We need a multirotor camera drone with a stabilised camera head for film crews. We're a small shop and build each one to order for a single customer, about 30 a year. Customers bring their own cameras and fix their own crash damage on location. One person flies and a second works the camera and pulls focus from the ground.

It carries 3.5 kg: camera, lens and focus drive. The typical camera is 100 wide, 126 long and 136 mm high, runs on 14.8 V, and has 1/4-20 threads in base and top. Other bodies are up to 5 mm taller or shorter. With its mount, the lens is 95 mm long and 90 across, with a 112-tooth, module 0.8 focus gear that turns 90 degrees; give me that throw in 1.5 seconds. The camera must pan without end, a full turn in four seconds, look straight down and 40 degrees up, and stay level with the drone leaning 40 degrees. The widest lens sees 42 degrees to each side and 25 up and down. Hovering with the lens level, I want nothing of the drone in the picture, whichever way it points.

I'd like 12.2 kg ready to fly with the full payload, and no more than 1.7 m across with the propellers turning, because that's our launch mat. Full thrust should be at least 1.5 times the weight, with 8 minutes of hover and a fifth of the charge left. If one motor quits, it has to come down under control. Size the camera's support for 3 g from gusts and hard landings. Less than a fifth of the rotors' once-per-turn shake may reach the camera. Dry weather only.

The designer's answer:

**Weight and load cases**

I add up the weight by groups: airframe 3.4 kg, flight packs 2.6, pan link with legs 2.8, roll yoke 1.5, and cage with a typical 2.7 kg camera package 3.5. That is 13.8 kg. A full 3.5 kg payload adds 0.8, so I size for 14.6 kg, or 143 N. At 3 g the payload alone puts 3.5 x 9.81 x 3 = 103 N on its tray. With the cage's own 0.8 kg it is 127 N at the tilt axis.

**How many rotors**

The motor-out case decides this. A rotor gives 30 N. With six of these in alternate hands and one dead, only four can still balance pitch, roll and yaw: 120 N, less than the weight. Six larger rotors would fit the mat and could lift it, but they turn slower, so their shake comes closer to what an isolator can't stop. With eight, four run at 30 N, the one opposite the dead rotor at 24.9 and two at 12.4. That makes 170 N.

The ring sets the propeller. Motors on a 540 mm radius stand 2 x 540 x sin 22.5° = 413 mm apart, so 381 mm propellers clear each other by 32. The drone is 1,461 mm across. Eight 457 mm propellers with the same gap would need 1,735 mm, more than the mat.

**Legs that turn with the camera**

Legs on the airframe would stand about 285 mm from the pan axis. The lens front is 181 mm from it, so at some pan angle a leg would be in the picture. Retracting legs add two drives that must not fail. I hang the legs from the gimbal's crossbar, so they turn with the camera and stay beside it. In return, the pan joint carries the airframe on the ground.

**Booms, clamps and plates**

The booms are bought carbon tubes, 25 x 23 and 519 long. At 61 g against 106 g in aluminium, eight save 0.36 kg. Two clamps hold each boom in the hub, at radii 55 and 95. Full thrust loads the inner one with 30 x (540 - 95) / 40 = 334 N.

The same catalogue nylon clamp, 77 pairs, holds every 25 mm tube, mostly between flat plates. A crew can then change a bent tube with a hex key, a nut spanner and a pin punch. Nylon settles, and I count on only about 4.5 N m of grip a clamp, still to be tested. The crossbar, legs, rear arm, posts and yoke tube therefore also get 5 mm spring pins through their plates.

**Keeping rotor shake from the camera**

A plate hangs from the hub on four standoffs. Eight silicone mounts of 15 N/mm stand on it, and the plate that carries the gimbal stands on them. Hanging the gimbal from the mounts would be simpler, but a torn mount could then drop the camera. Here the upper plate, 123 mm across, cannot fall through the lower one's 85 mm hole.

The 6.0 kg airframe and 7.8 kg gimbal act as 3.4 kg on 120 N/mm, which bounces at 30 Hz. The rotors hover at about 5,500 rpm, or 92 Hz. Without damping, 1 / ((92/30)² - 1) = 12 per cent gets through.

**Pan by belt**

A direct pan motor of the size used for roll weighs 323 g. A small outrunner with pinion and belt weighs 127 g, plus the large pulley. It gives 0.22 N m x 72/14 x 0.95 = 1.07 N m. I estimate the gimbal's inertia at 0.22 kg m², so it reaches 90 degrees a second in about a third of a second.

The shaft stands still with the airframe, and the gimbal turns on it in two 15 x 28 x 7 bearings. A slip ring gives endless pan, but its 2 A contacts cannot feed a gimbal that may draw 9 A. The gimbal gets its own four-cell pack, and only signals cross.

**Roll and tilt: one motor unit, used twice**

Gears would bring backlash into the picture, so both axes are driven directly by a 70 x 14 frameless motor of 1.0 N m. Roll carries 5.8 kg; 10 mm out of balance asks 0.57 N m. The camera, uprights and yoke slide in slots so that the crew can balance each body.

Pegs in rubber sleeves stop roll at 50 degrees each way, and tilt at 47.6 up and 92.6 down.

**Post, yoke and cage**

The roll motor sits behind the camera, at the foot of a twin post. One tube would have to take the whole moment and the twist of panning; two share the moment and take the twist as a couple. At 3 g the post sees about 35 N m. That is at most 55 MPa across each tube's pin holes. The single rear arm above is worse: 110 MPa if all of it reached the arm's pin hole, against about 240 MPa yield for 6061-T6.

The yoke has an arm on each side, so the tilt motor's bearings don't carry the camera alone. A lens servo on a 15 mm rod turns the focus ring through a 76-tooth gear.

**Processes for thirty a year**

Nothing here repays a mould. Plates are laser-cut 6061-T6 sheet, 2 or 3 mm thick; only the yoke's 6 mm hub plate is milled. Gimbal tubes are sawn from 25 x 1 tube and, where they are pinned, cross-drilled in jigs. I leave carbon to the booms, because a pin would wear a thin laminate wall. The yoke arms and top bar have no pins, but come from the same aluminium stock. This costs weight. Bearing housings are turned with their seats in one chucking. The shafts are 7075-T6, which is hard enough for journals and doesn't short-circuit the encoder magnets as steel would. The electronics' boxes and the encoder caps are printed in nylon powder.

**Power and leads**

Two six-cell 10 Ah packs run in parallel. Full thrust takes about 216 A: 27 A for each 40 A controller and 108 A for each 120 A pack plug. There is no main fuse, since a blown one would drop the drone. Most leads cross the roll and tilt joints close to their axes, where they mostly bend, with ties or clips on the fixed runs.

**Assembly and service**

The pan hub goes together first, then legs, post, roll unit, yoke and cage. Camera, focus drive, the gimbal's controller and its pack follow, and the gimbal is balanced before the isolator and hub close over it. Then come the rotor motors and flight electronics. Flight packs and propellers go on last.

**Check against the brief**

- Payload 3.5 kg at 3 g: the posts and rear arm worked out above hold. The yoke's tubes see less, 127 / 2 x 0.184 = 12 N m from each arm. A landing at 3 g bends each crossbar more: 14.6 x 9.81 x 3 / 2 = 215 N, 210 mm outside its clamps, is 45 N m, or 141 MPa if all of it reached the pin hole. That holds once, but stress peaks at the holes' edges, so fatigue there must be worked out before release; clamps and joints to be tested.
- Mass 12.2 kg: missed, at about 14.6 with full payload. Aluminium plates and tubes make up about 2 kg of that. Carbon suits only the plates without pins; these weigh 0.8 kg and would get two fifths lighter, which wins back 0.3 of the 2.4 kg at a higher price. Will the buyer accept 14.6, at which thrust and hover time still work out?
- Width 1.7 m: met, 1.46.
- Thrust 1.5 times weight: 240 / 143 = 1.68, to be confirmed on a thrust stand.
- Hover 8 minutes: 16 Ah at about 98 A with full payload gives 9.8; to be tested.
- One motor out: 170 N against 143; to be tested.
- Pan: endless, met; a turn in four seconds, to be tested.
- Up 40 in level hover, and level with the drone leaning 40: met, with 47.6 up, 92.6 down and 50 in roll.
- Straight down: missed as drawn, possible only in level hover and to be tested there. The stop is at 92.6, and the controller should keep a few degrees clear of it, but only 2.6 are left. Leaning back puts it out of reach. The cage peg that ends the downward travel must move further round the tilt axis, by as much as the drone leans back in a windy hover, which a flight has to show, and a few degrees more for the controller. The leads are in the way: at the stop the tray's rear edge, 78 mm from the axis, is 6.7 degrees short of the middle of the camera's 5 mm lead. That leaves 78 x sin 6.7° - 2.5 = 7 mm, and some 5 degrees further on the tray would press on it. The leads need another way across the tilt joint first, and room for the camera has to be checked.
- Clear picture: met in level hover. The nearest propeller is 35 degrees above the lens axis, so leaning forward by more than about 10 brings it into the widest view. If the flight shows that a windy hover leans so far, the gimbal must hang lower.
- Camera height: met, 6 taller to 10 shorter, with a 1/4-20 screw each for base and top.
- Camera on 14.8 V: met, from the gimbal's four-cell pack.
- Two people: pilot and operator have a receiver each, and the operator a lens radio and video link; to be tested together.
- Repair on location: tubes come out with hand tools; to be tested.
- Focus in 1.5 s, and shake under a fifth: to be tested.
- Dry weather: met; bearing shields are the only seals.

Weak spots still open: no joint has a brake, so the gimbal must be powered before take-off. With pan limp, the airframe can swing on its legs as the rotors start, so the flight controller has to be set to refuse to arm until the gimbal reports through the slip ring that it holds pan. It asks only before the rotors start, so a lost signal can't stop them in flight. A landing with the gimbal's pack dead has to be tested; if the airframe swings in it, pan needs a brake. The moved tilt peg and the leads' new way across the tilt joint are still missing from the model below, and both hold up its release. The skids lean 9 degrees with the legs and stand on their inner edges. The yoke starts 2 mm off balance, within its 5 mm of slide.

design.py (build123d, millimetres) builds the pieces and their assembly, and ends with product, the parts list, where each made piece names the folder of its shop programs. Its other words: bodies: what moves as one, the first standing still; joins: how the copies of a body hold; joints: a tree, each at 0 in the pose drawn; stops: copies that meet at the end of a range; couples: gears, screws, belts and cables; cables: drawn only; order: each copy with the way it comes from, and how far; show: about six seconds of the product at work; yearly: how many are made in a year; spec: the ratings, loads, sizes and flows of such a product; drives: what moves each axis; tools: tool points with their payload; balances: it walks, flies, swims or balances. Part 1 of 4:

FILE: design.py
"""Eight-rotor cinema drone with a three-axis camera gimbal that carries its landing legs.

The gimbal looks along -y. Tubes are held by split nylon clamps, bolted between two flat plates.
"""
import math
from collections import defaultdict

from build123d import *


TUBE_D, TUBE_WALL = 25, 1
PLATE, THICK_PLATE = 2, 3
M3_CLEAR, M4_CLEAR, TRIPOD_CLEAR = 3.4, 4.5, 6.6
TRIPOD_D, TRIPOD_PITCH = 6.35, 1.27  # 1/4-20 UNC camera thread, ISO 1222
SELF_TAP_PILOT = 2.3
CLINCH_HOLE, STUD_HOLE = 4.2, 3
SEAT_FIT, FLOAT_FIT = 0.01, 0.02  # a bearing's seat is so much under its outer ring (M7), or over one that floats (G7)

# Tube clamp
HALF = 15  # from the tube's axis to a plate
FACE = HALF + PLATE
CLAMP_SCREW = 16  # from the tube's axis to each screw
CLAMP_W, CLAMP_WEB, CLAMP_POST, CLAMP_WALL, CLAMP_BORE, SLIT, DRAFT = 9, 2.4, 7, 3, 3.2, 1, 1
CLAMP_SPIGOT, CLAMP_SOCKET = (5, 2.5), 2  # across, long; deep
# Nylon settles, so each tube that the camera's weight or a landing twists or pulls is also keyed to its plates by spring pins
KEY_D, KEY_L, KEY_HOLE = 5, 35, 5.2
PLUG_HEAD, SKID_PLUG_HEAD, PLUG_DEPTH = 1.5, 3, 11  # plugs in the tubes' open ends

# Airframe
BOOMS, BOOM_Z, YAW = 8, 565, -3
MOTOR_R = 540
BOOM_ROOT, BOOM_TIP = 47, MOTOR_R + 26
HUB_R, HUB_CLAMPS = 104, (55, 95)
MOUNT_CLAMPS = (-29, 21)  # from the motor's axis
MOTOR_D, MOTOR_H, MOTOR_STACK, MOTOR_BOLTS = 42, 35, 15, 12.5  # 3515 outrunner, four M3 on a 25 circle
PROP_D, PROP_PITCH, PROP_HUB, PROP_HUB_D, PROP_PILOT, PROP_SCREWS = 381, 140, 5, 20, 4, 6  # 15 x 5.5 inch
PROP_ANGLES = (12, -68, 42, 7, 27, -13, 78, 42)
BLADE = ((6, 13, 3.2), (20, 17, 3.3), (40, 29, 3.3), (65, 36, 3.2), (100, 33, 2.6), (140, 25, 2), (172, 16, 1.4), (186, 9, 1), (PROP_D / 2, 3, 0.6))  # radius, chord, thickness
ESC, ESC_R, ESC_TIE_R = (45, 24, 9), 93, 90
POWER_BOARD, POWER_BOARD_T, POWER_HOLES, BOARD, BOARD_POST = 82, 2, 22, 1.6, 8  # across flats; thick; radius of its screws
POWER_PADS, PACK_PADS, POWER_PLUG_R, POWER_BORE = (31, 37.5), (24, 5.5), 35, 6  # plus and minus of each controller, by radius; the packs' pads
PACK_PLUG = (36, 20, 10)
PACK, PACK_PITCH, PACK_Y = (162, 65, 58), 68, -20
TRAY, TRAY_POST, PAD = (172, PACK_PITCH + PACK[1]), 20, 2
STRAP_W, STRAP_T, STRAP_X = 20, 1.2, 42
FLIGHT_UNIT, RECEIVER, RECEIVER_AT = (38, 51, 15), (22, 34, 9), (0, 62)
MAST_R, MAST_D, MAST_L, MAST_FOOT, PUCK_D, PUCK_H = 203, 5, 107, 5, 46, 9
STRIP_START, STRIP_LAMPS, LAMP_PITCH, STRIP_TOP = 146, 20, 16.7, TUBE_D / 2 + 0.8
LAMP = (5, 5, 1.6)  # LED size 5050
WOUND_START, WOUND_PITCH, WOUND_TURNS = 385, 32, 3
BOOM_TIES, BUNDLE_R = (138, 484), 2.7  # a tie or clip takes three thin leads, or the camera's
LEAD_DROP = TUBE_D / 2 + BUNDLE_R
CLIP_W, CLIP_T, CLIP_REACH, CLIP_RISE = 10, 2, 9, BUNDLE_R + 1
HUB_WINDOW, HUB_WINDOW_R = (14, 20, 5), 41

# Isolator: the lower plate hangs from the hub, and the gimbal stands on it through the mounts
HANGER_R, HANGER_L, HANGER_W, HANGER_ROOM = 65, 30, 14, 14
DAMPER_D, DAMPER_H, DAMPER_WAIST, DAMPER_TAP = 15, 15, 8.5, 4
DAMPER_R, DAMPER_PAIR, DAMPER_RING = 52, 11, 19  # radius; degrees each way from a diagonal; width of the plates under them
PULLEY_POST, PULLEY_BOLTS = 25, 26  # the screws' tips pass outside the heads of the pan housing's bolts
DAMPER_FOOT = BOOM_Z - FACE - HANGER_L
DAMPER_TOP = DAMPER_FOOT + DAMPER_H

# Pan joint and its HTD 3M belt
CROSS_Z = 470
ARM_Z = CROSS_Z - 2 * HALF - PLATE
PAN_BEARING = (15, 28, 7)  # 6902
PAN_BODY_D, PAN_BOSS_D, PAN_BOLTS, PAN_TOP, PAN_BOTTOM = 49, 34, 20.5, 23, -18
PAN_BORE, PAN_FLANGE_D, PAN_FLANGE, PAN_PILOT, PAN_THREAD = 6, 60, (24, 30), 20, -26  # heights from the crossbar's axis
PAN_DECK = HALF + THICK_PLATE  # the top plate's upper face
RING_MAGNET, PAN_MOUTH = (10, 15, 5), (7.6, 7)  # bore, outside, height; the room round the slip ring's sleeve, across and deep
PAN_END = PAN_THREAD - RING_MAGNET[2]
PAN_SENSOR, PAN_SENSOR_POST = (39, -27, -8.3), 12  # its board's width, and y from, to
BELT_PITCH, BELT_W, BELT_TEETH, BELT_LAND, BELT_BACK, BELT_TOOTH = 3, 6, 137, 0.38, 0.86, 1.15
WHEEL_TEETH, PINION_TEETH, WHEEL_W, GROOVE_W, GROOVE_DEPTH = 72, 14, 8, 2, 1.3
WHEEL_R, PINION_R = (teeth * BELT_PITCH / (2 * math.pi) for teeth in (WHEEL_TEETH, PINION_TEETH))
WHEEL_RIM, WHEEL_HOLES = WHEEL_R - BELT_LAND, (21, 16)
WHEEL_FLANGE_R, WHEEL_FLANGE_T = WHEEL_RIM + 2, 0.7
GROOVE_R = WHEEL_RIM - GROOVE_DEPTH + GROOVE_W / 2
BELT_SLACK = BELT_TEETH * BELT_PITCH - math.pi * (WHEEL_R + PINION_R)
PAN_MOTOR_Y = (BELT_SLACK + math.sqrt(BELT_SLACK**2 - 8 * (WHEEL_R - PINION_R) ** 2)) / 4
BELT_Z = CROSS_Z + PAN_FLANGE[1] + WHEEL_W / 2
PAN_STACK, PAN_SHAFT_D, PAN_OHMS, PAN_AMPS = 12, 5, 3.3, 2.5  # the pan motor and its current limit
SLIP_RING_SCREWS, SLIP_RING_H, SLIP_RING_STUB, SLEEVE_L = 10.5, 13, (4, 5), 15

# Crossbar, legs and shelf
CROSS_ROOT, CROSS_END, CROSS_CLAMPS, CORNER_CLAMPS = 27, 225, (34, 66), (189, 219)
CROSS_KEY, CORNER_KEY = sum(CROSS_CLAMPS) / 2, sum(CORNER_CLAMPS) / 2
LEG_X, SPLAY, LEG_TOP, LEG_L, LEG_CLAMPS = 200, 9, 23, 425, (29, 45)  # along the leg, from the crossbar's axis
LEG_KEY = sum(LEG_CLAMPS) / 2
FOOT_L, FOOT_T, FOOT_ROUND, FOOT_CHEEK, FOOT_BOLTS = 46, 8, 5, (4, 12), (17, 6)  # cheeks: thick, deep; bolts: each way, and below the skid's top
FOOT_SPIGOT, FOOT_SPIGOT_D, FOOT_BORE, FOOT_PIN = 26, 22.7, 17, 12  # the spigot enters any raw tube, and the bolt draws the tube onto it
SKID, SKID_WALL, SKID_L, SKID_OUT, SKID_PLAY = 20, 1, 414, 12, 0.2
SHELF = (-62, 86, -112, -40)  # x from, to; y from, to
CONTROL_AT, CONTROL_BOX, BOX_WALL = (27, -80), (112, 56, 37), 2
AERIALS, AERIAL_Z, AERIAL_LEANS, AERIAL_L, SOCKET_HOLE, SOCKET_TAIL, AERIAL_SEAT = (-34, 43), 13, (-19, 32), 75, 6.6, 13, 3
SHELF_CLIP, SHELF_CLIP_POST, LOOM_X, LOOM_Y = (-54, -97), 5, (30, 54), 58  # what holds the leads beside and behind the control box
CONTROL_BOARD, CONTROL_HOLES, CONTROL_BOSSES = (106, 50), (37, 20), (51.5, 23.5)
CONTROL_PLUGS = {"pack": (-53, 8), "camera": (-53, -8), "pan": (-20, 19), "roll": (-2, 19), "tilt": (16, 19), "link": (28.5, 20),
                 "pan encoder": (29.5, 11), "roll encoder": (38.5, 11), "tilt encoder": (47.5, 11), "receiver": (29, 1), "slip ring": (38, 1), "sensor": (47.5, 1)}
BOARD_PLUG = (9, 10.2, 5.2)  # what stands out of an XT30 plug
GIMBAL_PACK, GIMBAL_CELLS, GIMBAL_PACK_AT, GIMBAL_PAD, GIMBAL_PADS_X, GIMBAL_STRAP_X = (132, 45, 36), 4, (6, -70), (28, 40, 6), (-42, 52), 24

# Rear arm and twin post
ARM_START, ARM_CLAMPS, TAIL_POSTS = 28, (36, 76), (14, 110)
ARM_KEY = sum(ARM_CLAMPS) / 2
WEB_T, WEB_Y, WEB_BOLTS, WEB_HOLE, WEB_TAP = 8, (23, 89), (28, 84), 20, (12.5, 15)  # two webs box the plates behind the pan housing
POST_Y, POST_X, POST_TOP, POST_L = 175, 23, ARM_Z - 28, 132
REAR_ARM_L = POST_Y + FACE + 2 - ARM_START
HEAD_CLAMPS, HEAD_TIE, SADDLE = (-33, -65), 8, (84, 12)  # from the arm's axis
PAIR = 10  # two clamps side by side stand this far each way
AXIS_Z, TILT_Y, TILT = 202, -58, 4
ROLL_CLAMPS, HEAD_KEY, ROLL_KEY = (82, 149), sum(HEAD_CLAMPS) / 2, 137
ROLL_WINDOW, ROLL_WINDOW_X, POST_EDGE, POST_CLIP = (39, 24), 109, POST_X + CLAMP_SCREW + 5, (131, 39)

# Motor unit of roll and tilt; z along its axis from the middle, the output at +z
STATOR_D, STATOR_BORE, STATOR_STACK, END_WINDING, AIR_GAP, ROTOR_BORE, ROTOR_L = 70, 51, 14, 5, 0.6, 40, 18
UNIT_OHMS, UNIT_AMPS = 2.8, 3.4  # the winding and its current limit
UNIT_D, UNIT_BOSS_D, UNIT_FLOOR, UNIT_BOLTS, UNIT_EAR, COVER_SPIGOT = 75, 42, 13, 39.5, 4, 2
FRONT_BEARING, REAR_BEARING, IDLER_BEARING = (25, 37, 7), (12, 28, 8), (8, 16, 5)  # 6805, 6001, 688
WAVE_WASHER, WAVE_T = (23, 27.6, 1.4), 0.3  # bore, outside, height as fitted; free it stands 3.4 high
UNIT_OUT, UNIT_PILOT, UNIT_SCREWS, UNIT_TAP, SHAFT_END = 28, 8, 8.5, (8.5, 10.5), -26.5
COVER_END, ENCODER_SCREWS, ENCODER_POST, ENCODER_D, MAGNET = -24, 17, 5, 42, (6, 2.5)
ENCODER_Z = COVER_END - ENCODER_POST

# Yoke
YOKE_HUB_T, YOKE_HUB_EDGE, YOKE_CLIP = 6, 22, -34
YOKE_Y = POST_Y - UNIT_OUT - YOKE_HUB_T - HALF
YOKE_CLAMPS, ELBOW_CLAMPS, ELBOW_ARM_CLAMPS, YOKE_ARM_START, YOKE_ARM_CLAMPS = 24, (-26, 12), (26, 52), 20, (48, 84)
YOKE_KEY, ROLL_BALANCE, ELBOW_KEY, ELBOW_PLAY = 36.5, 5, sum(ELBOW_CLAMPS) / 2, 3  # the keys slide in slots, so far each way
YOKE_ARM_L = YOKE_Y - YOKE_ARM_START - TILT_Y - 42
CAGE_NEAR, CAGE_FAR = -91, 94  # the uprights' outer faces
AXLE_FLANGE, AXLE_TAP, IDLER_D, IDLER_BOLTS = 6, (8.5, 11), 37, 15
TILT_X = CAGE_FAR + THICK_PLATE + UNIT_OUT
IDLER_X = CAGE_NEAR - THICK_PLATE - AXLE_FLANGE - 2 - FACE
LINK_BOX, LINK_LID, LINK_BOX_X, LINK_BOX_AT, LINK_CLAMP = (84, 106, 33), 3, IDLER_X - 32, (33, -11), 6
LINK_UNIT, LINK_UNIT_AT, LINK_UNIT_SCREWS = (60, 78, 20), (33, -2), 34
LINK_HOLE, LINK_HOLE_D, LINK_AERIAL = (52, -52), 8, (33, -52)  # in the free strip under the transmitter
YOKE_TUBE = (LINK_BOX_X + 1, TILT_X + 18)

# Stops: pegs in rubber sleeves. In roll the yoke's hub plate meets one; in tilt two on the cage meet one on the arm
PEG_D, STOP_D, STOP_L, ROLL_PEG_L, HOSE_STRETCH = 6, 10, 10, 15, 0.5
ROLL_PEG, TILT_PEG, TILT_MIDDLE = 42, 29, 22.5  # radii; the middle of the tilt's travel, below level
ROLL_SWING = round(math.degrees(math.acos((YOKE_HUB_EDGE + STOP_D / 2) / ROLL_PEG)), 1)
TILT_SWING = round(90 - 2 * math.degrees(math.asin(STOP_D / 2 / TILT_PEG)), 1)

# Cage, camera and focus drive; from the tilt axis
UPRIGHT, CAGE_FLOOR, CAGE_TOP, TOP_BAR_Z, PIVOT_SCREWS = 8, -74, 113, 86, 44  # the pivot screws lie outside the tilt motor, where a key reaches them
TOP_BAR_L, BAR_SLIDE = CAGE_FAR - CAGE_NEAR + 2, (-10, 6)  # the bar slides so far down and up, for cameras of other heights
UPRIGHT_Y, UPRIGHT_TAP = HALF + UPRIGHT / 2, (10.5, 13)  # M4: thread, drilled
CAMERA, CAMERA_X, CAMERA_FRONT, LENS_Z = (100, 126, 136), -14, -28, 20
TRIPOD_Y, KNOB_Y, SHOE, TILT_BALANCE = 25, 39, 9, (-10, 24)  # the camera slides so far fore and aft
TRIPOD_L, TRIPOD_TIP, TRIPOD_WASHER = 9.5, 4.5, 2  # ISO 1222: a screw stands 4.5 out of the face that takes the camera
SENSOR_X, SENSOR_BOARD = 42, (18, 42)
BRIDGE, BRIDGE_X, MOUNT_SCREWS = (70, 16, 14), 9, (40, 33)
MOUNT_L, LENS_L, LENS_D, FOCUS_RING, FOCUS_RING_D = 30, 95, 90, (62, 82), 82  # from the camera's front
MODULE, RING_TEETH, GEAR_TEETH, GEAR_W, GEAR_AT, BACKLASH = 0.8, 112, 76, 6, 65, 0.15
GEAR_ANGLE, GEAR_HOLES, GEAR_BORE, GEAR_RECESS = -10, (19.5, 13), 8, 1
GEAR_CENTRES = MODULE * (RING_TEETH + GEAR_TEETH) / 2
GEAR_X, GEAR_Z = CAMERA_X + GEAR_CENTRES * math.cos(math.radians(GEAR_ANGLE)), LENS_Z + GEAR_CENTRES * math.sin(math.radians(GEAR_ANGLE))
SPLINE_D, SERVO_EARS = 5.9, (14.65, -34.85)  # standard servo, 25-tooth spline
HORN_D, HORN, HORN_SCREWS = 20, (13.4, 16.4), 7  # its disc horn: four M3 on a 14 circle
GEAR_SEAT = HORN[1] - GEAR_RECESS
SERVO_Y = CAMERA_FRONT - GEAR_AT + GEAR_SEAT
ROD_D, ROD_WALL, ROD_X, ROD_START, ROD_L = 15, 1.5, 52, 2, 152  # standard 15 mm lens rod
HOLDER, HOLDER_Y, HOLDER_SCREWS = (31, 20, 20), -12, 11.5
ROD_Z = CAGE_FLOOR + HOLDER[2] / 2
BRACKET_T, RADIO_AT, REGULATOR_AT = 8, (14, -54), (82, -48)
PINCH, PINCH_SCREWS, PINCH_DROP = (18, 17, 22), (5.5, 16.5), 12.5  # the bracket's clamp: wide, below the rod, long; its screws

BOTTOM = (Align.CENTER, Align.CENTER, Align.MIN)
TOP = (Align.CENTER, Align.CENTER, Align.MAX)


def polar(radius, count, start=0):
    return [(radius * math.cos(math.radians(start + 360 * k / count)), radius * math.sin(math.radians(start + 360 * k / count))) for k in range(count)]


def corners(x, y):
    return [(x, y), (-x, y), (-x, -y), (x, -y)]


def mirrored(points):
    """A whole outline from its right half, listed from the bottom up."""
    return points + [(-x, y) for x, y in reversed(points)]


def clamp_place(clamp):
    """A clamp is (x, y, the angle of its tube) on a plate."""
    return Pos(clamp[0], clamp[1]) * Rot(0, 0, clamp[2])


def clamp_screws(clamps):
    return [tuple((clamp_place(clamp) * Pos(0, side * CLAMP_SCREW)).position)[:2] for clamp in clamps for side in (1, -1)]


def rounded(points, radius):
    with BuildSketch() as outline:
        Polygon(*points, align=None)
        fillet(outline.vertices(), radius)
    return outline.sketch


def holes(points, diameter=M3_CLEAR):
    with Locations(*points):
        Circle(diameter / 2, mode=Mode.SUBTRACT)


def windows(points, width, height, radius=3):
    with Locations(*points):
        RectangleRounded(width, height, radius, mode=Mode.SUBTRACT)


def key_slots(points, play):
    with Locations(*points):
        SlotCenterToCenter(2 * play, KEY_HOLE, mode=Mode.SUBTRACT)


def slide_slot(start, travel, width):
    """For a screw at start that slides so far each way along the sketch's y."""
    with Locations((start[0], start[1] + sum(travel) / 2)):
        SlotCenterToCenter(travel[1] - travel[0], width, rotation=90, mode=Mode.SUBTRACT)


def half_section(profile):
    """The sketch that a round piece is revolved from: (radius, z) points."""
    with BuildSketch(Plane.XZ) as section:
        Polygon(*profile, align=None)
    return section.sketch


def tapped(diameter, pitch, thread, drilled):
    """A blind tapped hole, down from z = 0."""
    core = (diameter - pitch) / 2
    with BuildPart() as hole:
        revolve(half_section([(0, 0), (diameter / 2, 0), (diameter / 2, -thread), (core, -thread), (core, -drilled), (0, -drilled - 0.6 * core)]), Axis.Z)
    return hole.part


def tube(length):
    with BuildPart() as stock:
        with BuildSketch(Plane.YZ):
            Circle(TUBE_D / 2)
            Circle(TUBE_D / 2 - TUBE_WALL, mode=Mode.SUBTRACT)
        extrude(amount=length)
    return stock.part


def keyed_tube(length, keys):
    """A key is (how far along the tube, how far turned about it from +z)."""
    with BuildPart() as drilled:
        add(tube(length))
        with Locations(*[Pos(x, 0) * Rot(angle, 0, 0) for x, angle in keys]):
            Cylinder(KEY_D / 2, 2 * TUBE_D, mode=Mode.SUBTRACT)
    return drilled.part


def ring(bore, outside, height):
    with BuildPart() as sleeve:
        Cylinder(outside / 2, height, align=BOTTOM)
        Cylinder(bore / 2, height, align=BOTTOM, mode=Mode.SUBTRACT)
    return sleeve.part


def case(size, radius):
    """A small closed case on z = 0."""
    with BuildPart() as unit:
        Box(*size, align=BOTTOM)
        fillet(unit.edges().filter_by(Axis.Z) + unit.edges().group_by(Axis.Z)[-1], radius)
    return unit.part


def involute(teeth):
    """A spur gear's outline, with a tooth on +x."""
    pitch = MODULE * teeth / 2
    base, tip, root = pitch * math.cos(math.radians(20)), pitch + MODULE, pitch - 1.25 * MODULE
    unrolled = lambda r: math.tan(math.acos(base / r)) - math.acos(base / r)
    half = lambda r: (math.pi * MODULE / 2 - BACKLASH) / (2 * pitch) + unrolled(pitch) - unrolled(r)
    point = lambda k, side, r: (r * math.cos(2 * math.pi * k / teeth + side * half(r)), r * math.sin(2 * math.pi * k / teeth + side * half(r)))
    edges = []
    for k in range(teeth):
        edges += [Edge.make_three_point_arc(*[point(k, -1, r) for r in (root, pitch, tip)]), Edge.make_line(point(k, -1, tip), point(k, 1, tip)),
                  Edge.make_three_point_arc(*[point(k, 1, r) for r in (tip, pitch, root)]), Edge.make_line(point(k, 1, root), point(k + 1, -1, root))]
    return Face(Wire(edges))


# Where the clamps stand on each plate
HUB_SET = [(x, y, 360 * k / BOOMS) for r in HUB_CLAMPS for k, (x, y) in enumerate(polar(r, BOOMS))]
MOUNT_SET = [(x, 0, 0) for x in MOUNT_CLAMPS]
CROSS_SET = [(side * x, 0, 0) for side in (1, -1) for x in CROSS_CLAMPS]
ARM_SET = [(0, y, 90) for y in ARM_CLAMPS]
ON_LEG = Rot(0, 0, SPLAY - 90)  # on a corner plate: x runs down the leg
CORNER_SET = [(x - LEG_X, 0, 0) for x in CORNER_CLAMPS] + [(s * math.sin(math.radians(SPLAY)), -s * math.cos(math.radians(SPLAY)), 90 + SPLAY) for s in LEG_CLAMPS]
PAIR_SET = [(x, 0, 0) for x in (-PAIR, PAIR)]
HEAD_SET = [(side * POST_X, y, 90) for side in (1, -1) for y in HEAD_CLAMPS]
ROLL_SET = [(x, side * POST_X, 0) for side in (1, -1) for x in ROLL_CLAMPS]
YOKE_SET = [(x, 0, 0) for x in (-YOKE_CLAMPS, YOKE_CLAMPS)]
ELBOW_SET = [(x, 0, 0) for x in ELBOW_CLAMPS] + [(0, y, 90) for y in ELBOW_ARM_CLAMPS]
YOKE_ARM_SET = [(x, 0, 0) for x in YOKE_ARM_CLAMPS]
CROSSBAR_KEYS = [(CROSS_KEY - CROSS_ROOT, 0), (CORNER_KEY - CROSS_ROOT, 90)]
LEG_KEYS, REAR_ARM_KEYS = [(LEG_KEY - LEG_TOP, 90)], [(y - ARM_START, 0) for y in (ARM_KEY, POST_Y)]
POST_KEYS = [(POST_TOP - z, 90) for z in (ARM_Z + HEAD_KEY, AXIS_Z + ROLL_KEY)]
YOKE_TUBE_KEYS = [(x - YOKE_TUBE[0], angle) for x, angle in ((IDLER_X - ELBOW_KEY, 0), (-YOKE_KEY, 90), (YOKE_KEY, 90), (TILT_X + ELBOW_KEY, 0))]
HUB_SCREWS = clamp_screws(HUB_SET)
TRAY_POSTS = [(x, y) for x, y in HUB_SCREWS if 70 < abs(x) < 85 and abs(y) > 50]
BAY = 180 / BOOMS  # half way between two booms
PACK_WIRES = [(side * PACK_PADS[0], pole * PACK_PADS[1]) for side in (1, -1) for pole in (1, -1)]
CONTROLLER_WIRES, WIRE_HOLES = [p for r in POWER_PADS for p in polar(r, BOOMS, BAY)], (6, 2.2)
HANGERS = polar(HANGER_R, 4, -BAY)
DAMPERS = [p for side in (1, -1) for p in polar(DAMPER_R, 4, 45 + side * DAMPER_PAIR)]
HOUSING_BOLTS = polar(PAN_BOLTS, 4, 45)  # the last two carry the pan encoder
TAIL_BOLTS = [(side * x, y) for side in (1, -1) for x, y in [TAIL_POSTS] + [(CLAMP_SCREW, y) for y in WEB_BOLTS]]
YOKE_CLIPS = [(x, YOKE_CLIP) for x in (-YOKE_CLAMPS, YOKE_CLAMPS)]
ARM_PEG, CAGE_PEGS = polar(TILT_PEG, 1, 180 - TILT_MIDDLE), polar(TILT_PEG, 2, 90)
SADDLE_BOLTS = [side * POST_X + way * CLAMP_SCREW for side in (1, -1) for way in (1, -1)]
SADDLE_Z = -HALF - SADDLE[1] / 2
HEAD_TIES = [(side * (POST_X + CLAMP_SCREW), HEAD_TIE) for side in (1, -1)]
CONTROL_POSTS = [(CONTROL_AT[0] + x, CONTROL_AT[1] + y) for x, y in corners(*CONTROL_HOLES)]
CONTROL_SCREWS = [(CONTROL_AT[0] + x, CONTROL_AT[1] + y) for x, y in corners(*CONTROL_BOSSES)]
UPRIGHTS = [(x, side * UPRIGHT_Y) for x in (CAGE_NEAR + UPRIGHT / 2, CAGE_FAR - UPRIGHT / 2) for side in (1, -1)]
HOLDER_BOLTS = [(ROD_X + side * HOLDER_SCREWS, HOLDER_Y) for side in (1, -1)]
LINK_SCREWS = [(LINK_BOX_AT[0] + x, LINK_BOX_AT[1] + y) for x, y in corners(LINK_BOX[0] / 2 - 5, LINK_BOX[1] / 2 - 5)]
LINK_UNIT_POSTS = [(LINK_UNIT_AT[0] + side * LINK_UNIT_SCREWS, LINK_UNIT_AT[1]) for side in (1, -1)]
SERVO_SCREWS = [(GEAR_X + side * 5, GEAR_Z + z) for side in (1, -1) for z in SERVO_EARS]


# ---------------------------------------------------------------- Clamp and tubes
def make_tube_clamp():
    """One half. Its spigot enters the other half's socket, so that a pair stays on the tube; both screws draw the gap between them."""
    height = HALF - SLIT / 2
    with BuildPart() as clamp:
        with BuildSketch(Plane.XY.offset(SLIT / 2)):
            Rectangle(CLAMP_W, 2 * CLAMP_SCREW)
        extrude(amount=height, taper=DRAFT)
        Cylinder(TUBE_D / 2 + CLAMP_WALL, 2 * CLAMP_W, rotation=(0, 90, 0), mode=Mode.INTERSECT)  # the arch
        with BuildSketch(Plane.XY.offset(SLIT / 2)):
            Rectangle(CLAMP_WEB, 2 * CLAMP_SCREW)
        extrude(amount=height, taper=DRAFT)
        with Locations((0, CLAMP_SCREW, SLIT / 2)):
            Cylinder(CLAMP_SPIGOT[0] / 2, CLAMP_SPIGOT[1], align=TOP)
            Cylinder(CLAMP_BORE / 2, CLAMP_SPIGOT[1], align=TOP, mode=Mode.SUBTRACT)
        with Locations((0, 0, SLIT / 2)), GridLocations(0, 2 * CLAMP_SCREW, 1, 2):
            Cone(CLAMP_POST / 2, CLAMP_POST / 2 - height * math.tan(math.radians(DRAFT)), height, align=BOTTOM)
            Cone(CLAMP_BORE / 2, CLAMP_BORE / 2 + 0.15, height, align=BOTTOM, mode=Mode.SUBTRACT)
        with Locations((0, -CLAMP_SCREW, SLIT / 2)):
            Cylinder(CLAMP_SPIGOT[0] / 2, CLAMP_SOCKET, align=BOTTOM, mode=Mode.SUBTRACT)
        Cylinder(TUBE_D / 2, 2 * CLAMP_W, rotation=(0, 90, 0), mode=Mode.SUBTRACT)
    return clamp.part


def make_boom():
    return tube(BOOM_TIP - BOOM_ROOT)


def make_crossbar():
    return keyed_tube(CROSS_END - CROSS_ROOT, CROSSBAR_KEYS)


def make_leg():
    with BuildPart() as leg:
        add(keyed_tube(LEG_L, LEG_KEYS))
        with Locations((LEG_L - FOOT_PIN, 0)):
            Cylinder(M3_CLEAR / 2, 2 * TUBE_D, mode=Mode.SUBTRACT)  # the foot's cross screw
    return leg.part


def make_rear_arm():
    return keyed_tube(REAR_ARM_L, REAR_ARM_KEYS)


def make_post():
    return keyed_tube(POST_L, POST_KEYS)


def make_yoke_tube():
    return keyed_tube(YOKE_TUBE[1] - YOKE_TUBE[0], YOKE_TUBE_KEYS)


def make_yoke_arm():
    return tube(YOKE_ARM_L)


def make_top_bar():
    return tube(TOP_BAR_L)


def make_skid():
    with BuildPart() as skid:
        Box(SKID_L, SKID, SKID)
        Box(SKID_L, SKID - 2 * SKID_WALL, SKID - 2 * SKID_WALL, mode=Mode.SUBTRACT)
        with Locations((0, 0, SKID / 2 - FOOT_BOLTS[1])), GridLocations(2 * FOOT_BOLTS[0], 0, 2, 1):
            Cylinder(M3_CLEAR / 2, SKID, rotation=(90, 0, 0), mode=Mode.SUBTRACT)
    return skid.part


FOOT_SIDES = [SKID_OUT + side * (SKID / 2 + FOOT_CHEEK[0]) for side in (-1, 1)]  # the cheeks' outer faces


def foot_outline():
    inner, outer = FOOT_SIDES
    heel = -TUBE_D / 2 - 1
    return rounded([(outer, -FOOT_L / 2), (outer, FOOT_L / 2), (inner, FOOT_L / 2), (heel, 6), (heel, -6), (inner, -FOOT_L / 2)], 3)


def make_foot():
    """A saddle over the skid, whose top lies on z = 0, with a spigot for the leg; +x is outboard."""
    inner, outer = FOOT_SIDES
    with BuildPart() as foot:
        extrude(foot_outline(), amount=FOOT_T)
        extrude(foot_outline(), amount=-FOOT_CHEEK[1])
        with Locations((SKID_OUT, 0), (inner - (SKID + SKID_PLAY) / 2, 0)):  # the skid's channel, and the room for the nuts
            Box(SKID + SKID_PLAY, FOOT_L, FOOT_CHEEK[1], align=TOP, mode=Mode.SUBTRACT)
        with BuildSketch(Plane.XZ), Locations((outer - FOOT_ROUND, FOOT_T - FOOT_ROUND)):
            Rectangle(FOOT_ROUND, FOOT_ROUND, align=Align.MIN)
            Circle(FOOT_ROUND, mode=Mode.SUBTRACT)
        extrude(amount=FOOT_L, both=True, mode=Mode.SUBTRACT)
        with Locations((0, 0, FOOT_T)):
            Cylinder(FOOT_SPIGOT_D / 2, FOOT_SPIGOT, align=BOTTOM)
        chamfer(foot.edges().group_by(Axis.Z)[-1], 1)
        with Locations((0, 0, FOOT_T + 2)):
            Cylinder(FOOT_BORE / 2, FOOT_SPIGOT, align=BOTTOM, mode=Mode.SUBTRACT)
        with Locations((0, 0, FOOT_T + FOOT_PIN), *[(SKID_OUT, side * FOOT_BOLTS[0], -FOOT_BOLTS[1]) for side in (1, -1)]):
            Cylinder(M3_CLEAR / 2, outer - inner, rotation=(0, 90, 0), mode=Mode.SUBTRACT)
    return foot.part


# ---------------------------------------------------------------- Airframe
def make_lower_hub_plate():
    with BuildPart() as plate:
        with BuildSketch() as outline:
            RegularPolygon(HUB_R, BOOMS, major_radius=False, rotation=BAY)
            fillet(outline.vertices(), 15)
            holes(HUB_SCREWS + HANGERS)
            holes(polar(POWER_HOLES, 4, 45), CLINCH_HOLE)
            holes([(0, 0)], 30)
            windows(PolarLocations(sum(HUB_CLAMPS) / 2, BOOMS), 27, 26, 6)
            windows(PolarLocations(38, BOOMS, BAY), 14, 18, 5)
            windows(PolarLocations(ESC_TIE_R + 2, BOOMS, BAY), 26, 14, 5)  # air for the speed controllers
            for bay in PolarLocations(ESC_TIE_R, BOOMS, BAY):
                windows([bay * Pos(0, side * (ESC[1] / 2 + 1)) for side in (1, -1)], 5, 2.2, 0.6)
        extrude(amount=PLATE)
    return plate.part


def make_upper_hub_plate():
    with BuildPart() as plate:
        with BuildSketch() as outline:
            RegularPolygon(HUB_R, BOOMS, major_radius=False, rotation=BAY)
            fillet(outline.vertices(), 15)
            holes(HUB_SCREWS)
            windows(PolarLocations(sum(HUB_CLAMPS) / 2, BOOMS), 27, 24, 6)
            with PolarLocations(0, BOOMS, BAY):
                add(rounded([(61, -4), (101, -15), (101, 15), (61, 4)], 4), mode=Mode.SUBTRACT)
            windows(PolarLocations(HUB_WINDOW_R, BOOMS, BAY), *HUB_WINDOW)  # leads to the packs and the flight controller
        extrude(amount=PLATE)
    return plate.part


def make_motor_plate():
    with BuildPart() as plate:
        with BuildSketch():
            with Locations((sum(MOUNT_CLAMPS) / 2, 0)):
                RectangleRounded(MOUNT_CLAMPS[1] - MOUNT_CLAMPS[0] + 11, MOTOR_D, 5)
            holes(clamp_screws(MOUNT_SET) + polar(MOTOR_BOLTS, 4, 45))
            holes([(0, 0)], 12)
            windows([(-20, 0)], 8, 22)
        extrude(amount=PLATE)
    return plate.part


def make_mount_plate():
    with BuildPart() as plate:
        with BuildSketch():
            with Locations((sum(MOUNT_CLAMPS) / 2, 0)):
                RectangleRounded(MOUNT_CLAMPS[1] - MOUNT_CLAMPS[0] + 11, MOTOR_D, 5)
                RectangleRounded(40, 30, 6, mode=Mode.SUBTRACT)
            holes(clamp_screws(MOUNT_SET))
        extrude(amount=PLATE)
    return plate.part


def make_propeller_cap():
    with BuildPart() as cap:
        with BuildSketch():
            Circle(PROP_HUB_D / 2)
            holes(polar(PROP_SCREWS, 2, 90))
        extrude(amount=PLATE)
    return cap.part


def make_battery_tray():
    with BuildPart() as tray:
        with BuildSketch():
            with Locations((0, PACK_Y)):
                RectangleRounded(*TRAY, 8)
            with Locations(*[(x, y - 15) for x, y in TRAY_POSTS if y > 0]):
                SlotCenterToCenter(30, 14, rotation=90)
            holes(TRAY_POSTS)
            windows([(x, PACK_Y + side * PACK_PITCH / 2) for x in (-50, 0, 50) for side in (1, -1)], 42, 50, 8)
        extrude(amount=PLATE)
    return tray.part


def make_battery_pad():
    with BuildPart() as pad:
        with BuildSketch():
            RectangleRounded(140, TRAY[1], 6)
            windows([(x, side * PACK_PITCH / 2) for x in (-25, 25) for side in (1, -1)], 14, 40, 5)
        extrude(amount=PAD)
    return pad.part


def make_flight_pad():
    with BuildPart() as pad:
        with BuildSketch():
            RectangleRounded(FLIGHT_UNIT[0] - 2, FLIGHT_UNIT[1] - 2, 4)
        extrude(amount=PAD)
    return pad.part


def make_mast_foot():
    with BuildPart() as foot:
        with BuildSketch():
            SlotCenterToCenter(2 * CLAMP_SCREW, 14, rotation=90)
            holes(clamp_screws([(0, 0, 0)]))
        extrude(amount=MAST_FOOT)
        with Locations((0, 0, MAST_FOOT)):
            Cone(6.5, 4.5, 16, align=BOTTOM)
            Cylinder(MAST_D / 2 + 0.1, 16, align=BOTTOM, mode=Mode.SUBTRACT)
    return foot.part


def make_mast():
    with BuildPart() as mast:
        Cylinder(MAST_D / 2, MAST_L, align=BOTTOM)
    return mast.part


SEAT_PROFILE = [(MAST_D / 2 + 0.05, -7), (4, -7), (4, -2), (13, 0), (13, 2), (MAST_D / 2 + 0.05, 2)]


def make_puck_seat():
    with BuildPart() as seat:
        revolve(half_section(SEAT_PROFILE), Axis.Z)
    return seat.part


def make_power_board():
    with BuildPart() as board:
        with BuildSketch():
            RegularPolygon(POWER_BOARD / 2, BOOMS, major_radius=False, rotation=BAY)
            holes(polar(POWER_HOLES, 4, 45), 3.2)
            holes([(0, 0)], POWER_BORE)
            holes(PACK_WIRES, WIRE_HOLES[0])
            holes(CONTROLLER_WIRES, WIRE_HOLES[1])
        extrude(amount=POWER_BOARD_T)
    return board.part


def damper_plate(arm, reach):
    """A disc over or under the mounts, with four arms so wide that reach so far."""
    rim = DAMPER_R + DAMPER_RING / 2
    with BuildSketch() as outline:
        Circle(rim)
        for angle in (0, 90):
            RectangleRounded(2 * reach, arm, 0.2 * arm, rotation=angle)
        holes(DAMPERS, M4_CLEAR)
    return outline.sketch


def make_upper_damper_plate():
    """It stands on the pan pulley. Its forks limit the sway; if the mounts tear, it lies down on the lower plate."""
    with BuildPart() as plate:
        with BuildSketch():
            add(damper_plate(HANGER_ROOM + 12, HANGER_R + 1))
            holes(polar(HANGER_R, 4), HANGER_ROOM)
            holes(polar(PULLEY_BOLTS, 4))
            holes([(0, 0)], 30)
            windows(PolarLocations(41, 4), 20, 30, 8)
        extrude(amount=THICK_PLATE)
    return plate.part


def make_lower_damper_plate():
    with BuildPart() as plate:
        with BuildSketch():
            add(damper_plate(HANGER_W, HANGER_R + HANGER_W / 2))
            holes(polar(HANGER_R, 4))
            holes([(0, 0)], 2 * DAMPER_R - DAMPER_RING)
        extrude(amount=THICK_PLATE)
    return plate.part


# ---------------------------------------------------------------- Pan joint
PAN_SEAT, PAN_JOURNAL = (PAN_BEARING[1] - SEAT_FIT) / 2, PAN_BEARING[0] / 2
PAN_HOUSING_PROFILE = [
    (PAN_SEAT + 0.4, PAN_BOTTOM), (PAN_BOSS_D / 2 - 0.5, PAN_BOTTOM), (PAN_BOSS_D / 2, PAN_BOTTOM + 0.5), (PAN_BOSS_D / 2, -HALF), (PAN_BODY_D / 2, -HALF),
    (PAN_BODY_D / 2, HALF), (PAN_BOSS_D / 2, HALF), (PAN_BOSS_D / 2, PAN_TOP - 0.5), (PAN_BOSS_D / 2 - 0.5, PAN_TOP), (PAN_SEAT + 0.4, PAN_TOP),
    (PAN_SEAT, PAN_TOP - 0.4), (PAN_SEAT, PAN_TOP - PAN_BEARING[2]), (12.5, PAN_TOP - PAN_BEARING[2]), (12.5, PAN_BOTTOM + PAN_BEARING[2]),
    (PAN_SEAT, PAN_BOTTOM + PAN_BEARING[2]), (PAN_SEAT, PAN_BOTTOM + 0.4)]
MAGNET_SEAT = (RING_MAGNET[0] - 0.15) / 2
PAN_SHAFT_PROFILE = [
    (PAN_BORE / 2, PAN_END + PAN_MOUTH[1] + 0.5), (PAN_MOUTH[0] / 2, PAN_END + PAN_MOUTH[1]), (PAN_MOUTH[0] / 2, PAN_END),
    (MAGNET_SEAT - 0.3, PAN_END), (MAGNET_SEAT, PAN_END + 0.3), (MAGNET_SEAT, PAN_THREAD),
    (PAN_JOURNAL - 0.8, PAN_THREAD), (PAN_JOURNAL, PAN_THREAD + 0.8), (PAN_JOURNAL, PAN_BOTTOM - 1), (PAN_JOURNAL - 0.8, PAN_BOTTOM - 1),
    (PAN_JOURNAL - 0.8, PAN_BOTTOM + 1), (PAN_JOURNAL, PAN_BOTTOM + 1), (PAN_JOURNAL, PAN_TOP), (9.25, PAN_TOP), (9.25, PAN_FLANGE[0]),
    (PAN_FLANGE_D / 2, PAN_FLANGE[0]), (PAN_FLANGE_D / 2, PAN_FLANGE[1]), (PAN_PILOT / 2 - 0.02, PAN_FLANGE[1]), (PAN_PILOT / 2 - 0.02, PAN_FLANGE[1] + 3.5),
    (PAN_PILOT / 2 - 0.52, PAN_FLANGE[1] + 4), (PAN_BORE / 2, PAN_FLANGE[1] + 4)]


def make_pan_housing():
    with BuildPart() as housing:
        revolve(half_section(PAN_HOUSING_PROFILE), Axis.Z)
        with Locations(*HOUSING_BOLTS):
            Cylinder(M3_CLEAR / 2, 2 * HALF, mode=Mode.SUBTRACT)
    return housing.part


def make_pan_shaft():
    with BuildPart() as shaft:
        revolve(half_section(PAN_SHAFT_PROFILE), Axis.Z)
        with PolarLocations(PULLEY_BOLTS, 4):
            Hole(1.5)  # M3
    return shaft.part


def make_pan_encoder_board():
    """Its sensor reads the ring magnet on the shaft from the side."""
    width, front, back = PAN_SENSOR
    with BuildPart() as board:
        with BuildSketch():
            with Locations((0, (front + back) / 2)):
                RectangleRounded(width, back - front, 3)
            holes(HOUSING_BOLTS[2:], 3.2)
        extrude(amount=BOARD)
    return board.part


def grooved(teeth):
    """A pulley's rim for an HTD 3M belt, with a groove on +x."""
    rim = teeth * BELT_PITCH / (2 * math.pi) - BELT_LAND
    with BuildSketch() as outline:
        Circle(rim)
        holes(polar(rim - GROOVE_DEPTH + GROOVE_W / 2, teeth), GROOVE_W)
    return outline.sketch


def make_pan_pulley():
    """Both shafts stand upright, so the belt runs between flanges."""
    with BuildPart() as pulley:
        with BuildSketch():
            Circle(WHEEL_FLANGE_R)
            holes(polar(GROOVE_R, WHEEL_TEETH), GROOVE_W)  # the grooves are drilled, and pierce the flanges
            holes([(0, 0)], PAN_PILOT)
            holes(polar(PULLEY_BOLTS, 4))
            holes(polar(WHEEL_HOLES[0], 4, 45), WHEEL_HOLES[1])
        extrude(amount=WHEEL_W)
        with BuildSketch(Plane.XY.offset(WHEEL_FLANGE_T)):
            Circle(WHEEL_FLANGE_R + 1)
            Circle(WHEEL_RIM, mode=Mode.SUBTRACT)
        extrude(amount=WHEEL_W - 2 * WHEEL_FLANGE_T, mode=Mode.SUBTRACT)
    return pulley.part


def crossbar_wings():
    with BuildSketch() as outline:
        RectangleRounded(2 * CROSS_CLAMPS[1] + 12, 42, 5)
        Circle(28)
    return outline.sketch


def make_pan_top_plate():
    """Its tail holds the pan motor upright against the belt's pull."""
    with BuildPart() as plate:
        with BuildSketch():
            add(crossbar_wings())
            add(rounded(mirrored([(21, 0), (21, PAN_MOTOR_Y + 18)]), 6))
            holes([(0, 0)], PAN_BOSS_D + 0.2)
            holes(clamp_screws(CROSS_SET) + HOUSING_BOLTS + TAIL_BOLTS)
            holes(polar(CROSS_KEY, 2), KEY_HOLE)
            windows(corners(CROSS_KEY, 11.5), 20, 8)
            with Locations((0, PAN_MOTOR_Y)):  # slots set the belt's tension
                SlotOverall(12, 8, rotation=90, mode=Mode.SUBTRACT)
                with Locations(*polar(MOTOR_BOLTS, 4, 45)):
                    SlotOverall(M3_CLEAR + 4, M3_CLEAR, rotation=90, mode=Mode.SUBTRACT)
        extrude(amount=THICK_PLATE)
    return plate.part


def make_pan_middle_plate():
    left, right, front, back = SHELF
    with BuildPart() as plate:
        with BuildSketch():
            add(crossbar_wings())
            add(rounded([(left, front), (right, front), (right, back), (24, back), (21, TAIL_POSTS[1] + 6), (-21, TAIL_POSTS[1] + 6), (-24, back), (left, back)], 5))
            with Locations((LOOM_X[1] / 2, LOOM_Y)):  # the leads are tied under this finger
                RectangleRounded(LOOM_X[1], 12, 3)
            windows([(LOOM_X[0] - 1.1, LOOM_Y)], 2.2, 4, 0.6)
            holes([(0, 0)], PAN_BOSS_D + 0.2)
            holes(clamp_screws(CROSS_SET + ARM_SET) + HOUSING_BOLTS + TAIL_BOLTS + CONTROL_SCREWS + [SHELF_CLIP])
            holes(CONTROL_POSTS, CLINCH_HOLE)
            holes(polar(CROSS_KEY, 2) + [(0, ARM_KEY)], KEY_HOLE)
            windows(corners(CROSS_KEY, 11.5), 20, 8)
            windows([(GIMBAL_STRAP_X, GIMBAL_PACK_AT[1] + side * (GIMBAL_PACK[1] / 2 + 1)) for side in (1, -1)], STRAP_W + 2, 3, 1)
            windows([(-8, CONTROL_AT[1])], 32, 26, 5)  # air for the control board
        extrude(amount=PLATE)
    return plate.part


def make_pan_web():
    """Bolted between the top and middle plates; the rear arm's clamps are screwed up into it."""
    with BuildPart() as web:
        with Locations((0, sum(WEB_Y) / 2)):
            Box(WEB_T, WEB_Y[1] - WEB_Y[0], 2 * HALF)
        with Locations(*[(0, y) for y in WEB_BOLTS]):
            Cylinder(M3_CLEAR / 2, 2 * HALF, mode=Mode.SUBTRACT)
        with Locations(*[Pos(0, y, -HALF) * Rot(180, 0, 0) for y in ARM_CLAMPS]):
            add(tapped(3, 0.5, *WEB_TAP), mode=Mode.SUBTRACT)
        with Locations((0, ARM_KEY)):
            Cylinder(WEB_HOLE / 2, WEB_T, rotation=(0, 90, 0), mode=Mode.SUBTRACT)
    return web.part


def make_pan_bottom_plate():
    with BuildPart() as plate:
        with BuildSketch():
            add(rounded(mirrored([(16, -14), (21, ARM_CLAMPS[0] - 6), (21, ARM_CLAMPS[1] + 6)]), 5))
            holes(clamp_screws(ARM_SET) + polar(SLIP_RING_SCREWS, 2))
            holes([(0, 0)], 8)
            holes([(0, ARM_KEY)], KEY_HOLE)
            windows([(side * 11.5, ARM_KEY) for side in (1, -1)], 8, 26)
        extrude(amount=PLATE)
    return plate.part


def make_corner_plate():
    with BuildPart() as plate:
        with BuildSketch():
            add(rounded([(-16, 21), (-16.5, -52), (29, -47), (24, -21), (24, 21)], 4))
            holes(clamp_screws(CORNER_SET))
            holes([(CORNER_KEY - LEG_X, 0), ON_LEG * Pos(LEG_KEY, 0)], KEY_HOLE)
            windows([(CORNER_KEY - LEG_X, side * 11.5) for side in (1, -1)], 18, 8)
            holes([ON_LEG * Pos(LEG_KEY, side * 12) for side in (1, -1)], 7)
        extrude(amount=PLATE)
    return plate.part


def make_control_cover():
    length, width, height = CONTROL_BOX
    with BuildPart() as cover:
        add(case(CONTROL_BOX, 2.5))
        Box(length - 2 * BOX_WALL, width - 2 * BOX_WALL, height - BOX_WALL, align=BOTTOM, mode=Mode.SUBTRACT)
        with Locations(*corners(*CONTROL_BOSSES)):
            Cylinder(3.5, height - BOX_WALL, align=BOTTOM)
            Cylinder(SELF_TAP_PILOT / 2, 9, align=BOTTOM, mode=Mode.SUBTRACT)
        with Locations((0, width / 2)):
            Box(length - 24, 3 * BOX_WALL, height - BOX_WALL, align=BOTTOM, mode=Mode.SUBTRACT)  # strap and leads
        with Locations((-length / 2, 0)):
            Box(3 * BOX_WALL, 32, 16, align=BOTTOM, mode=Mode.SUBTRACT)  # the plugs of pack and camera
        with Locations((length / 2, 0, height / 2)), GridLocations(0, 7, 1, 5):
            Box(3 * BOX_WALL, 3, 18, mode=Mode.SUBTRACT)  # vents
        with Locations(*[(x, -width / 2, AERIAL_Z) for x in AERIALS]):
            Cylinder(SOCKET_HOLE / 2, 2 * BOX_WALL, rotation=(90, 0, 0), mode=Mode.SUBTRACT)  # aerial sockets
    return cover.part


def make_control_board():
    with BuildPart() as board:
        with BuildSketch() as outline:
            Rectangle(*CONTROL_BOARD)
            chamfer(outline.vertices(), 9)
            holes(corners(*CONTROL_HOLES), 3.2)
        extrude(amount=BOARD)
    return board.part

def make_gimbal_pad():
    with BuildPart() as pad:
        with BuildSketch():
            RectangleRounded(*GIMBAL_PAD[:2], 4)
        extrude(amount=GIMBAL_PAD[2])
    return pad.part


# ---------------------------------------------------------------- Post
def make_saddle():
    with BuildPart() as saddle:
        with BuildSketch():
            RectangleRounded(2 * HALF, SADDLE[0] + 2, 2)
            windows([(0, side * 28) for side in (1, -1)], 22, 13, 3.5)
            holes(clamp_screws(PAIR_SET), 3)  # M3
            holes([(0, 0)], KEY_HOLE)
        extrude(amount=SADDLE[1])
        with Locations(*[(0, y, SADDLE[1] / 2) for y in SADDLE_BOLTS]):
            Cylinder(M3_CLEAR / 2, 2 * HALF, rotation=(0, 90, 0), mode=Mode.SUBTRACT)
    return saddle.part


def make_cap_plate():
    with BuildPart() as plate:
        with BuildSketch():
            RectangleRounded(2 * HALF - 0.4, 42, 4)
            holes(clamp_screws(PAIR_SET))
            holes([(0, 0)], KEY_HOLE)
            windows([(side * 9, 0) for side in (1, -1)], 5, 20, 2)
        extrude(amount=PLATE)
    return plate.part


def make_post_head_plate():
    side = POST_EDGE
    with BuildPart() as plate:
        with BuildSketch():
            add(rounded([(side, HEAD_CLAMPS[1] - 5), (side, HEAD_TIE + 5), (13, HEAD_TIE + 5), (13, -13), (-13, -13), (-13, HEAD_TIE + 5), (-side, HEAD_TIE + 5), (-side, HEAD_CLAMPS[1] - 5)], 4))
            holes(clamp_screws(HEAD_SET) + HEAD_TIES + [(x, SADDLE_Z) for x in SADDLE_BOLTS])
            holes([(way * POST_X, HEAD_KEY) for way in (1, -1)], KEY_HOLE)
            windows([(way * (POST_X + 11.5), HEAD_KEY) for way in (1, -1)], 11, 22, 4)
            windows([(0, HEAD_KEY)], 2 * POST_X - 12, 22, 4)
        extrude(amount=PLATE)
    return plate.part


def unit_outline():
    """Round the motor unit, with an ear for each of its bolts."""
    with BuildSketch() as outline:
        Circle(UNIT_D / 2)
        with PolarLocations(UNIT_BOLTS, 4, 45):
            Circle(UNIT_EAR)
        fillet(outline.vertices().filter_by(lambda v: abs(Vector(v).length - UNIT_D / 2) < 0.01 and min(abs(v.X), abs(v.Y)) > 1), 5.5)
    return outline.sketch


def make_roll_plate():
    side = POST_EDGE
    with BuildPart() as plate:
        with BuildSketch():
            add(unit_outline())
            add(rounded([(0, -24), (52, -24), (ROLL_CLAMPS[0] - 8, -side), (ROLL_CLAMPS[1] + 7, -side), (ROLL_CLAMPS[1] + 7, side), (ROLL_CLAMPS[0] - 8, side), (52, 24), (0, 24)], 5))
            holes([(0, 0)], UNIT_BOSS_D + 0.2)
            holes(clamp_screws(ROLL_SET) + polar(UNIT_BOLTS, 4, 45) + [POST_CLIP])
            holes([(ROLL_KEY, way * POST_X) for way in (1, -1)], KEY_HOLE)
            holes([(ROLL_PEG, 0)], STUD_HOLE)
            windows([(ROLL_WINDOW_X, way * POST_X) for way in (1, -1)], *ROLL_WINDOW, 6)
            windows([(63, 0)], 24, 26, 8)
        extrude(amount=PLATE)
    return plate.part


# ---------------------------------------------------------------- Motor unit of roll and tilt
FRONT_SEAT, REAR_SEAT = UNIT_FLOOR + FRONT_BEARING[2], -UNIT_FLOOR - REAR_BEARING[2]
FRONT_BORE, REAR_BORE, IDLER_BORE = (FRONT_BEARING[1] - SEAT_FIT) / 2, (REAR_BEARING[1] + FLOAT_FIT) / 2, (IDLER_BEARING[1] - SEAT_FIT) / 2
WASHER_SEAT, COVER_TOP = REAR_SEAT - WAVE_WASHER[2], COVER_SPIGOT - UNIT_FLOOR
UNIT_BORE_PROFILE = [
    (STATOR_D / 2 + 0.35, -UNIT_FLOOR), (STATOR_D / 2 + 0.025, -UNIT_FLOOR + 0.6), (STATOR_D / 2 + 0.025, STATOR_STACK / 2),
    (STATOR_D / 2 - 1, STATOR_STACK / 2), (STATOR_D / 2 - 1, UNIT_FLOOR), (FRONT_BORE + 0.4, UNIT_FLOOR), (FRONT_BORE, UNIT_FLOOR + 0.4),
    (FRONT_BORE, FRONT_SEAT), (16.5, FRONT_SEAT), (16.5, FRONT_SEAT + 1.2)]
UNIT_BOSS_PROFILE = [(UNIT_BOSS_D / 2 - 0.5, FRONT_SEAT + 1.2), (UNIT_BOSS_D / 2, FRONT_SEAT + 0.7), (UNIT_BOSS_D / 2, HALF)]
COVER_BOSS_PROFILE = [(UNIT_BOSS_D / 2 - 0.5, COVER_END), (UNIT_BOSS_D / 2, COVER_END + 0.5), (UNIT_BOSS_D / 2, -HALF)]
COVER_SPIGOT_PROFILE = [(STATOR_D / 2 - 0.3, COVER_TOP), (STATOR_D / 2, COVER_TOP - 0.3), (STATOR_D / 2, -UNIT_FLOOR)]
COVER_BORE_PROFILE = [
    (STATOR_D / 2 - 1.4, COVER_TOP), (STATOR_D / 2 - 1.4, -UNIT_FLOOR), (REAR_BORE + 0.4, -UNIT_FLOOR), (REAR_BORE, -UNIT_FLOOR - 0.4),
    (REAR_BORE, WASHER_SEAT), (WAVE_WASHER[0] / 2 - 0.5, WASHER_SEAT), (WAVE_WASHER[0] / 2 - 0.5, COVER_END)]
ROTOR_SEAT = ROTOR_BORE / 2 - 0.015
UNIT_SHAFT_PROFILE = [
    (0, SHAFT_END + MAGNET[1]), (MAGNET[0] / 2 + 0.05, SHAFT_END + MAGNET[1]), (MAGNET[0] / 2 + 0.05, SHAFT_END), (REAR_BEARING[0] / 2 - 0.5, SHAFT_END),
    (REAR_BEARING[0] / 2, SHAFT_END + 0.5), (REAR_BEARING[0] / 2, -UNIT_FLOOR), (7.5, -UNIT_FLOOR), (7.5, -ROTOR_L / 2), (ROTOR_SEAT - 0.5, -ROTOR_L / 2),
    (ROTOR_SEAT, -ROTOR_L / 2 + 0.5), (ROTOR_SEAT, ROTOR_L / 2), (21.5, ROTOR_L / 2), (21.5, ROTOR_L / 2 + 1.5), (14, ROTOR_L / 2 + 1.5), (14, UNIT_FLOOR),
    (FRONT_BEARING[0] / 2, UNIT_FLOOR), (FRONT_BEARING[0] / 2, UNIT_OUT - 0.5), (FRONT_BEARING[0] / 2 - 0.5, UNIT_OUT), (UNIT_PILOT / 2 - 0.05, UNIT_OUT),
    (UNIT_PILOT / 2 - 0.05, UNIT_OUT + 2), (UNIT_PILOT / 2 - 0.55, UNIT_OUT + 2.5), (0, UNIT_OUT + 2.5)]
UNIT_LEAD_HOLE, UNIT_LEAD_Z = 5, -9.5


def make_motor_housing():
    with BuildPart() as housing:
        extrude(Pos(0, 0, -UNIT_FLOOR) * unit_outline(), amount=UNIT_FLOOR + HALF)
        revolve(half_section([(0, HALF), (0, FRONT_SEAT + 1.2)] + UNIT_BOSS_PROFILE), Axis.Z)
        revolve(half_section([(0, -UNIT_FLOOR)] + UNIT_BORE_PROFILE + [(0, FRONT_SEAT + 1.2)]), Axis.Z, mode=Mode.SUBTRACT)
        with PolarLocations(UNIT_BOLTS, 4, 45):
            Hole(M3_CLEAR / 2)
        with Locations((UNIT_D / 2, 0, UNIT_LEAD_Z)):
            Cylinder(UNIT_LEAD_HOLE / 2, 10, rotation=(0, 90, 0), mode=Mode.SUBTRACT)
    return housing.part


def make_motor_cover():
    """Its spigot centres it in the housing's bore; the unit's four bolts pass through its ears and clamp it to the housing."""
    with BuildPart() as cover:
        extrude(Pos(0, 0, -HALF) * unit_outline(), amount=HALF - UNIT_FLOOR)
        revolve(half_section([(0, -HALF), (0, COVER_END)] + COVER_BOSS_PROFILE), Axis.Z)
        revolve(half_section([(0, -UNIT_FLOOR), (0, COVER_TOP)] + COVER_SPIGOT_PROFILE), Axis.Z)
        revolve(half_section([(0, COVER_END), (0, COVER_TOP)] + COVER_BORE_PROFILE), Axis.Z, mode=Mode.SUBTRACT)
        with PolarLocations(UNIT_BOLTS, 4, 45):
            Hole(M3_CLEAR / 2)
        with PolarLocations(ENCODER_SCREWS, 2, 90):
            Hole(1.5)  # M3
    return cover.part


def make_motor_shaft():
    with BuildPart() as shaft:
        revolve(half_section(UNIT_SHAFT_PROFILE), Axis.Z)
        with Locations((0, 0, UNIT_OUT)), PolarLocations(UNIT_SCREWS, 4, 45):
            add(tapped(3, 0.5, *UNIT_TAP), mode=Mode.SUBTRACT)
    return shaft.part


def make_encoder_board():
    with BuildPart() as board:
        with BuildSketch():
            Circle(ENCODER_D / 2)
            holes(polar(ENCODER_SCREWS, 2, 90), 3.2)
        extrude(amount=BOARD)
    return board.part


def make_encoder_cap():
    depth = -FACE - ENCODER_Z + BOARD
    with BuildPart() as cap:
        with Locations((0, 0, -BOX_WALL)):
            Cylinder(UNIT_BOSS_D / 2 + 2.2, depth + BOX_WALL - 0.5, align=BOTTOM)
        chamfer(cap.edges().group_by(Axis.Z)[0], 1.2)
        Cylinder(UNIT_BOSS_D / 2 + 0.3, depth, align=BOTTOM, mode=Mode.SUBTRACT)
        with PolarLocations(ENCODER_SCREWS, 2, 90):
            Hole(M3_CLEAR / 2)
        with Locations((UNIT_BOSS_D / 2, 0, 1)):
            Box(8, 10, depth, align=BOTTOM, mode=Mode.SUBTRACT)  # the plug
    return cap.part


# ---------------------------------------------------------------- Yoke
def yoke_hub_outline():
    end = YOKE_KEY + ROLL_BALANCE + 7
    with BuildSketch() as outline:
        add(rounded(mirrored([(YOKE_KEY, -YOKE_HUB_EDGE), (end, -11), (end, 11), (YOKE_KEY, YOKE_HUB_EDGE)]), 6))
        key_slots(polar(YOKE_KEY, 2), ROLL_BALANCE)
    return outline.sketch


def make_yoke_hub_plate():
    with BuildPart() as plate:
        with BuildSketch():
            add(yoke_hub_outline())
            holes([(0, 0)], UNIT_PILOT)
            holes(polar(UNIT_SCREWS, 4, 45))
            holes(clamp_screws(YOKE_SET), 3)  # M3
        extrude(amount=YOKE_HUB_T)
    return plate.part


def make_yoke_front_plate():
    with BuildPart() as plate:
        with BuildSketch():
            add(yoke_hub_outline())
            with Locations(*[(x, y + 7) for x, y in YOKE_CLIPS]):  # tabs for the cable clips
                RectangleRounded(CLIP_W, 24, 4)
            holes(clamp_screws(YOKE_SET) + YOKE_CLIPS)
            windows([(0, 0)], 36, 30, 6)
        extrude(amount=PLATE)
    return plate.part


def make_elbow_plate():
    inner, end = ELBOW_CLAMPS[0] - 6, ELBOW_ARM_CLAMPS[1] + 6
    with BuildPart() as plate:
        with BuildSketch():
            add(rounded([(inner, -21), (21, -21), (21, end), (-21, end), (inner, 21)], 5))
            holes(clamp_screws(ELBOW_SET))
            key_slots([(ELBOW_KEY, 0)], ELBOW_PLAY)
            windows([(ELBOW_KEY, side * 11.5) for side in (1, -1)], 26, 8)
            windows([(0, sum(ELBOW_ARM_CLAMPS) / 2)], 26, 16, 5)
        extrude(amount=PLATE)
    return plate.part


def make_tilt_plate():
    with BuildPart() as plate:
        with BuildSketch():
            add(unit_outline())
            add(rounded([(0, -21), (YOKE_ARM_CLAMPS[1] + 6, -21), (YOKE_ARM_CLAMPS[1] + 6, 21), (0, 21)], 5))
            holes([(0, 0)], UNIT_BOSS_D + 0.2)
            holes(clamp_screws(YOKE_ARM_SET) + polar(UNIT_BOLTS, 4, 45))
            holes(ARM_PEG, STUD_HOLE)
            windows([(sum(YOKE_ARM_CLAMPS) / 2, 0)], 24, 28, 5)
        extrude(amount=PLATE)
    return plate.part
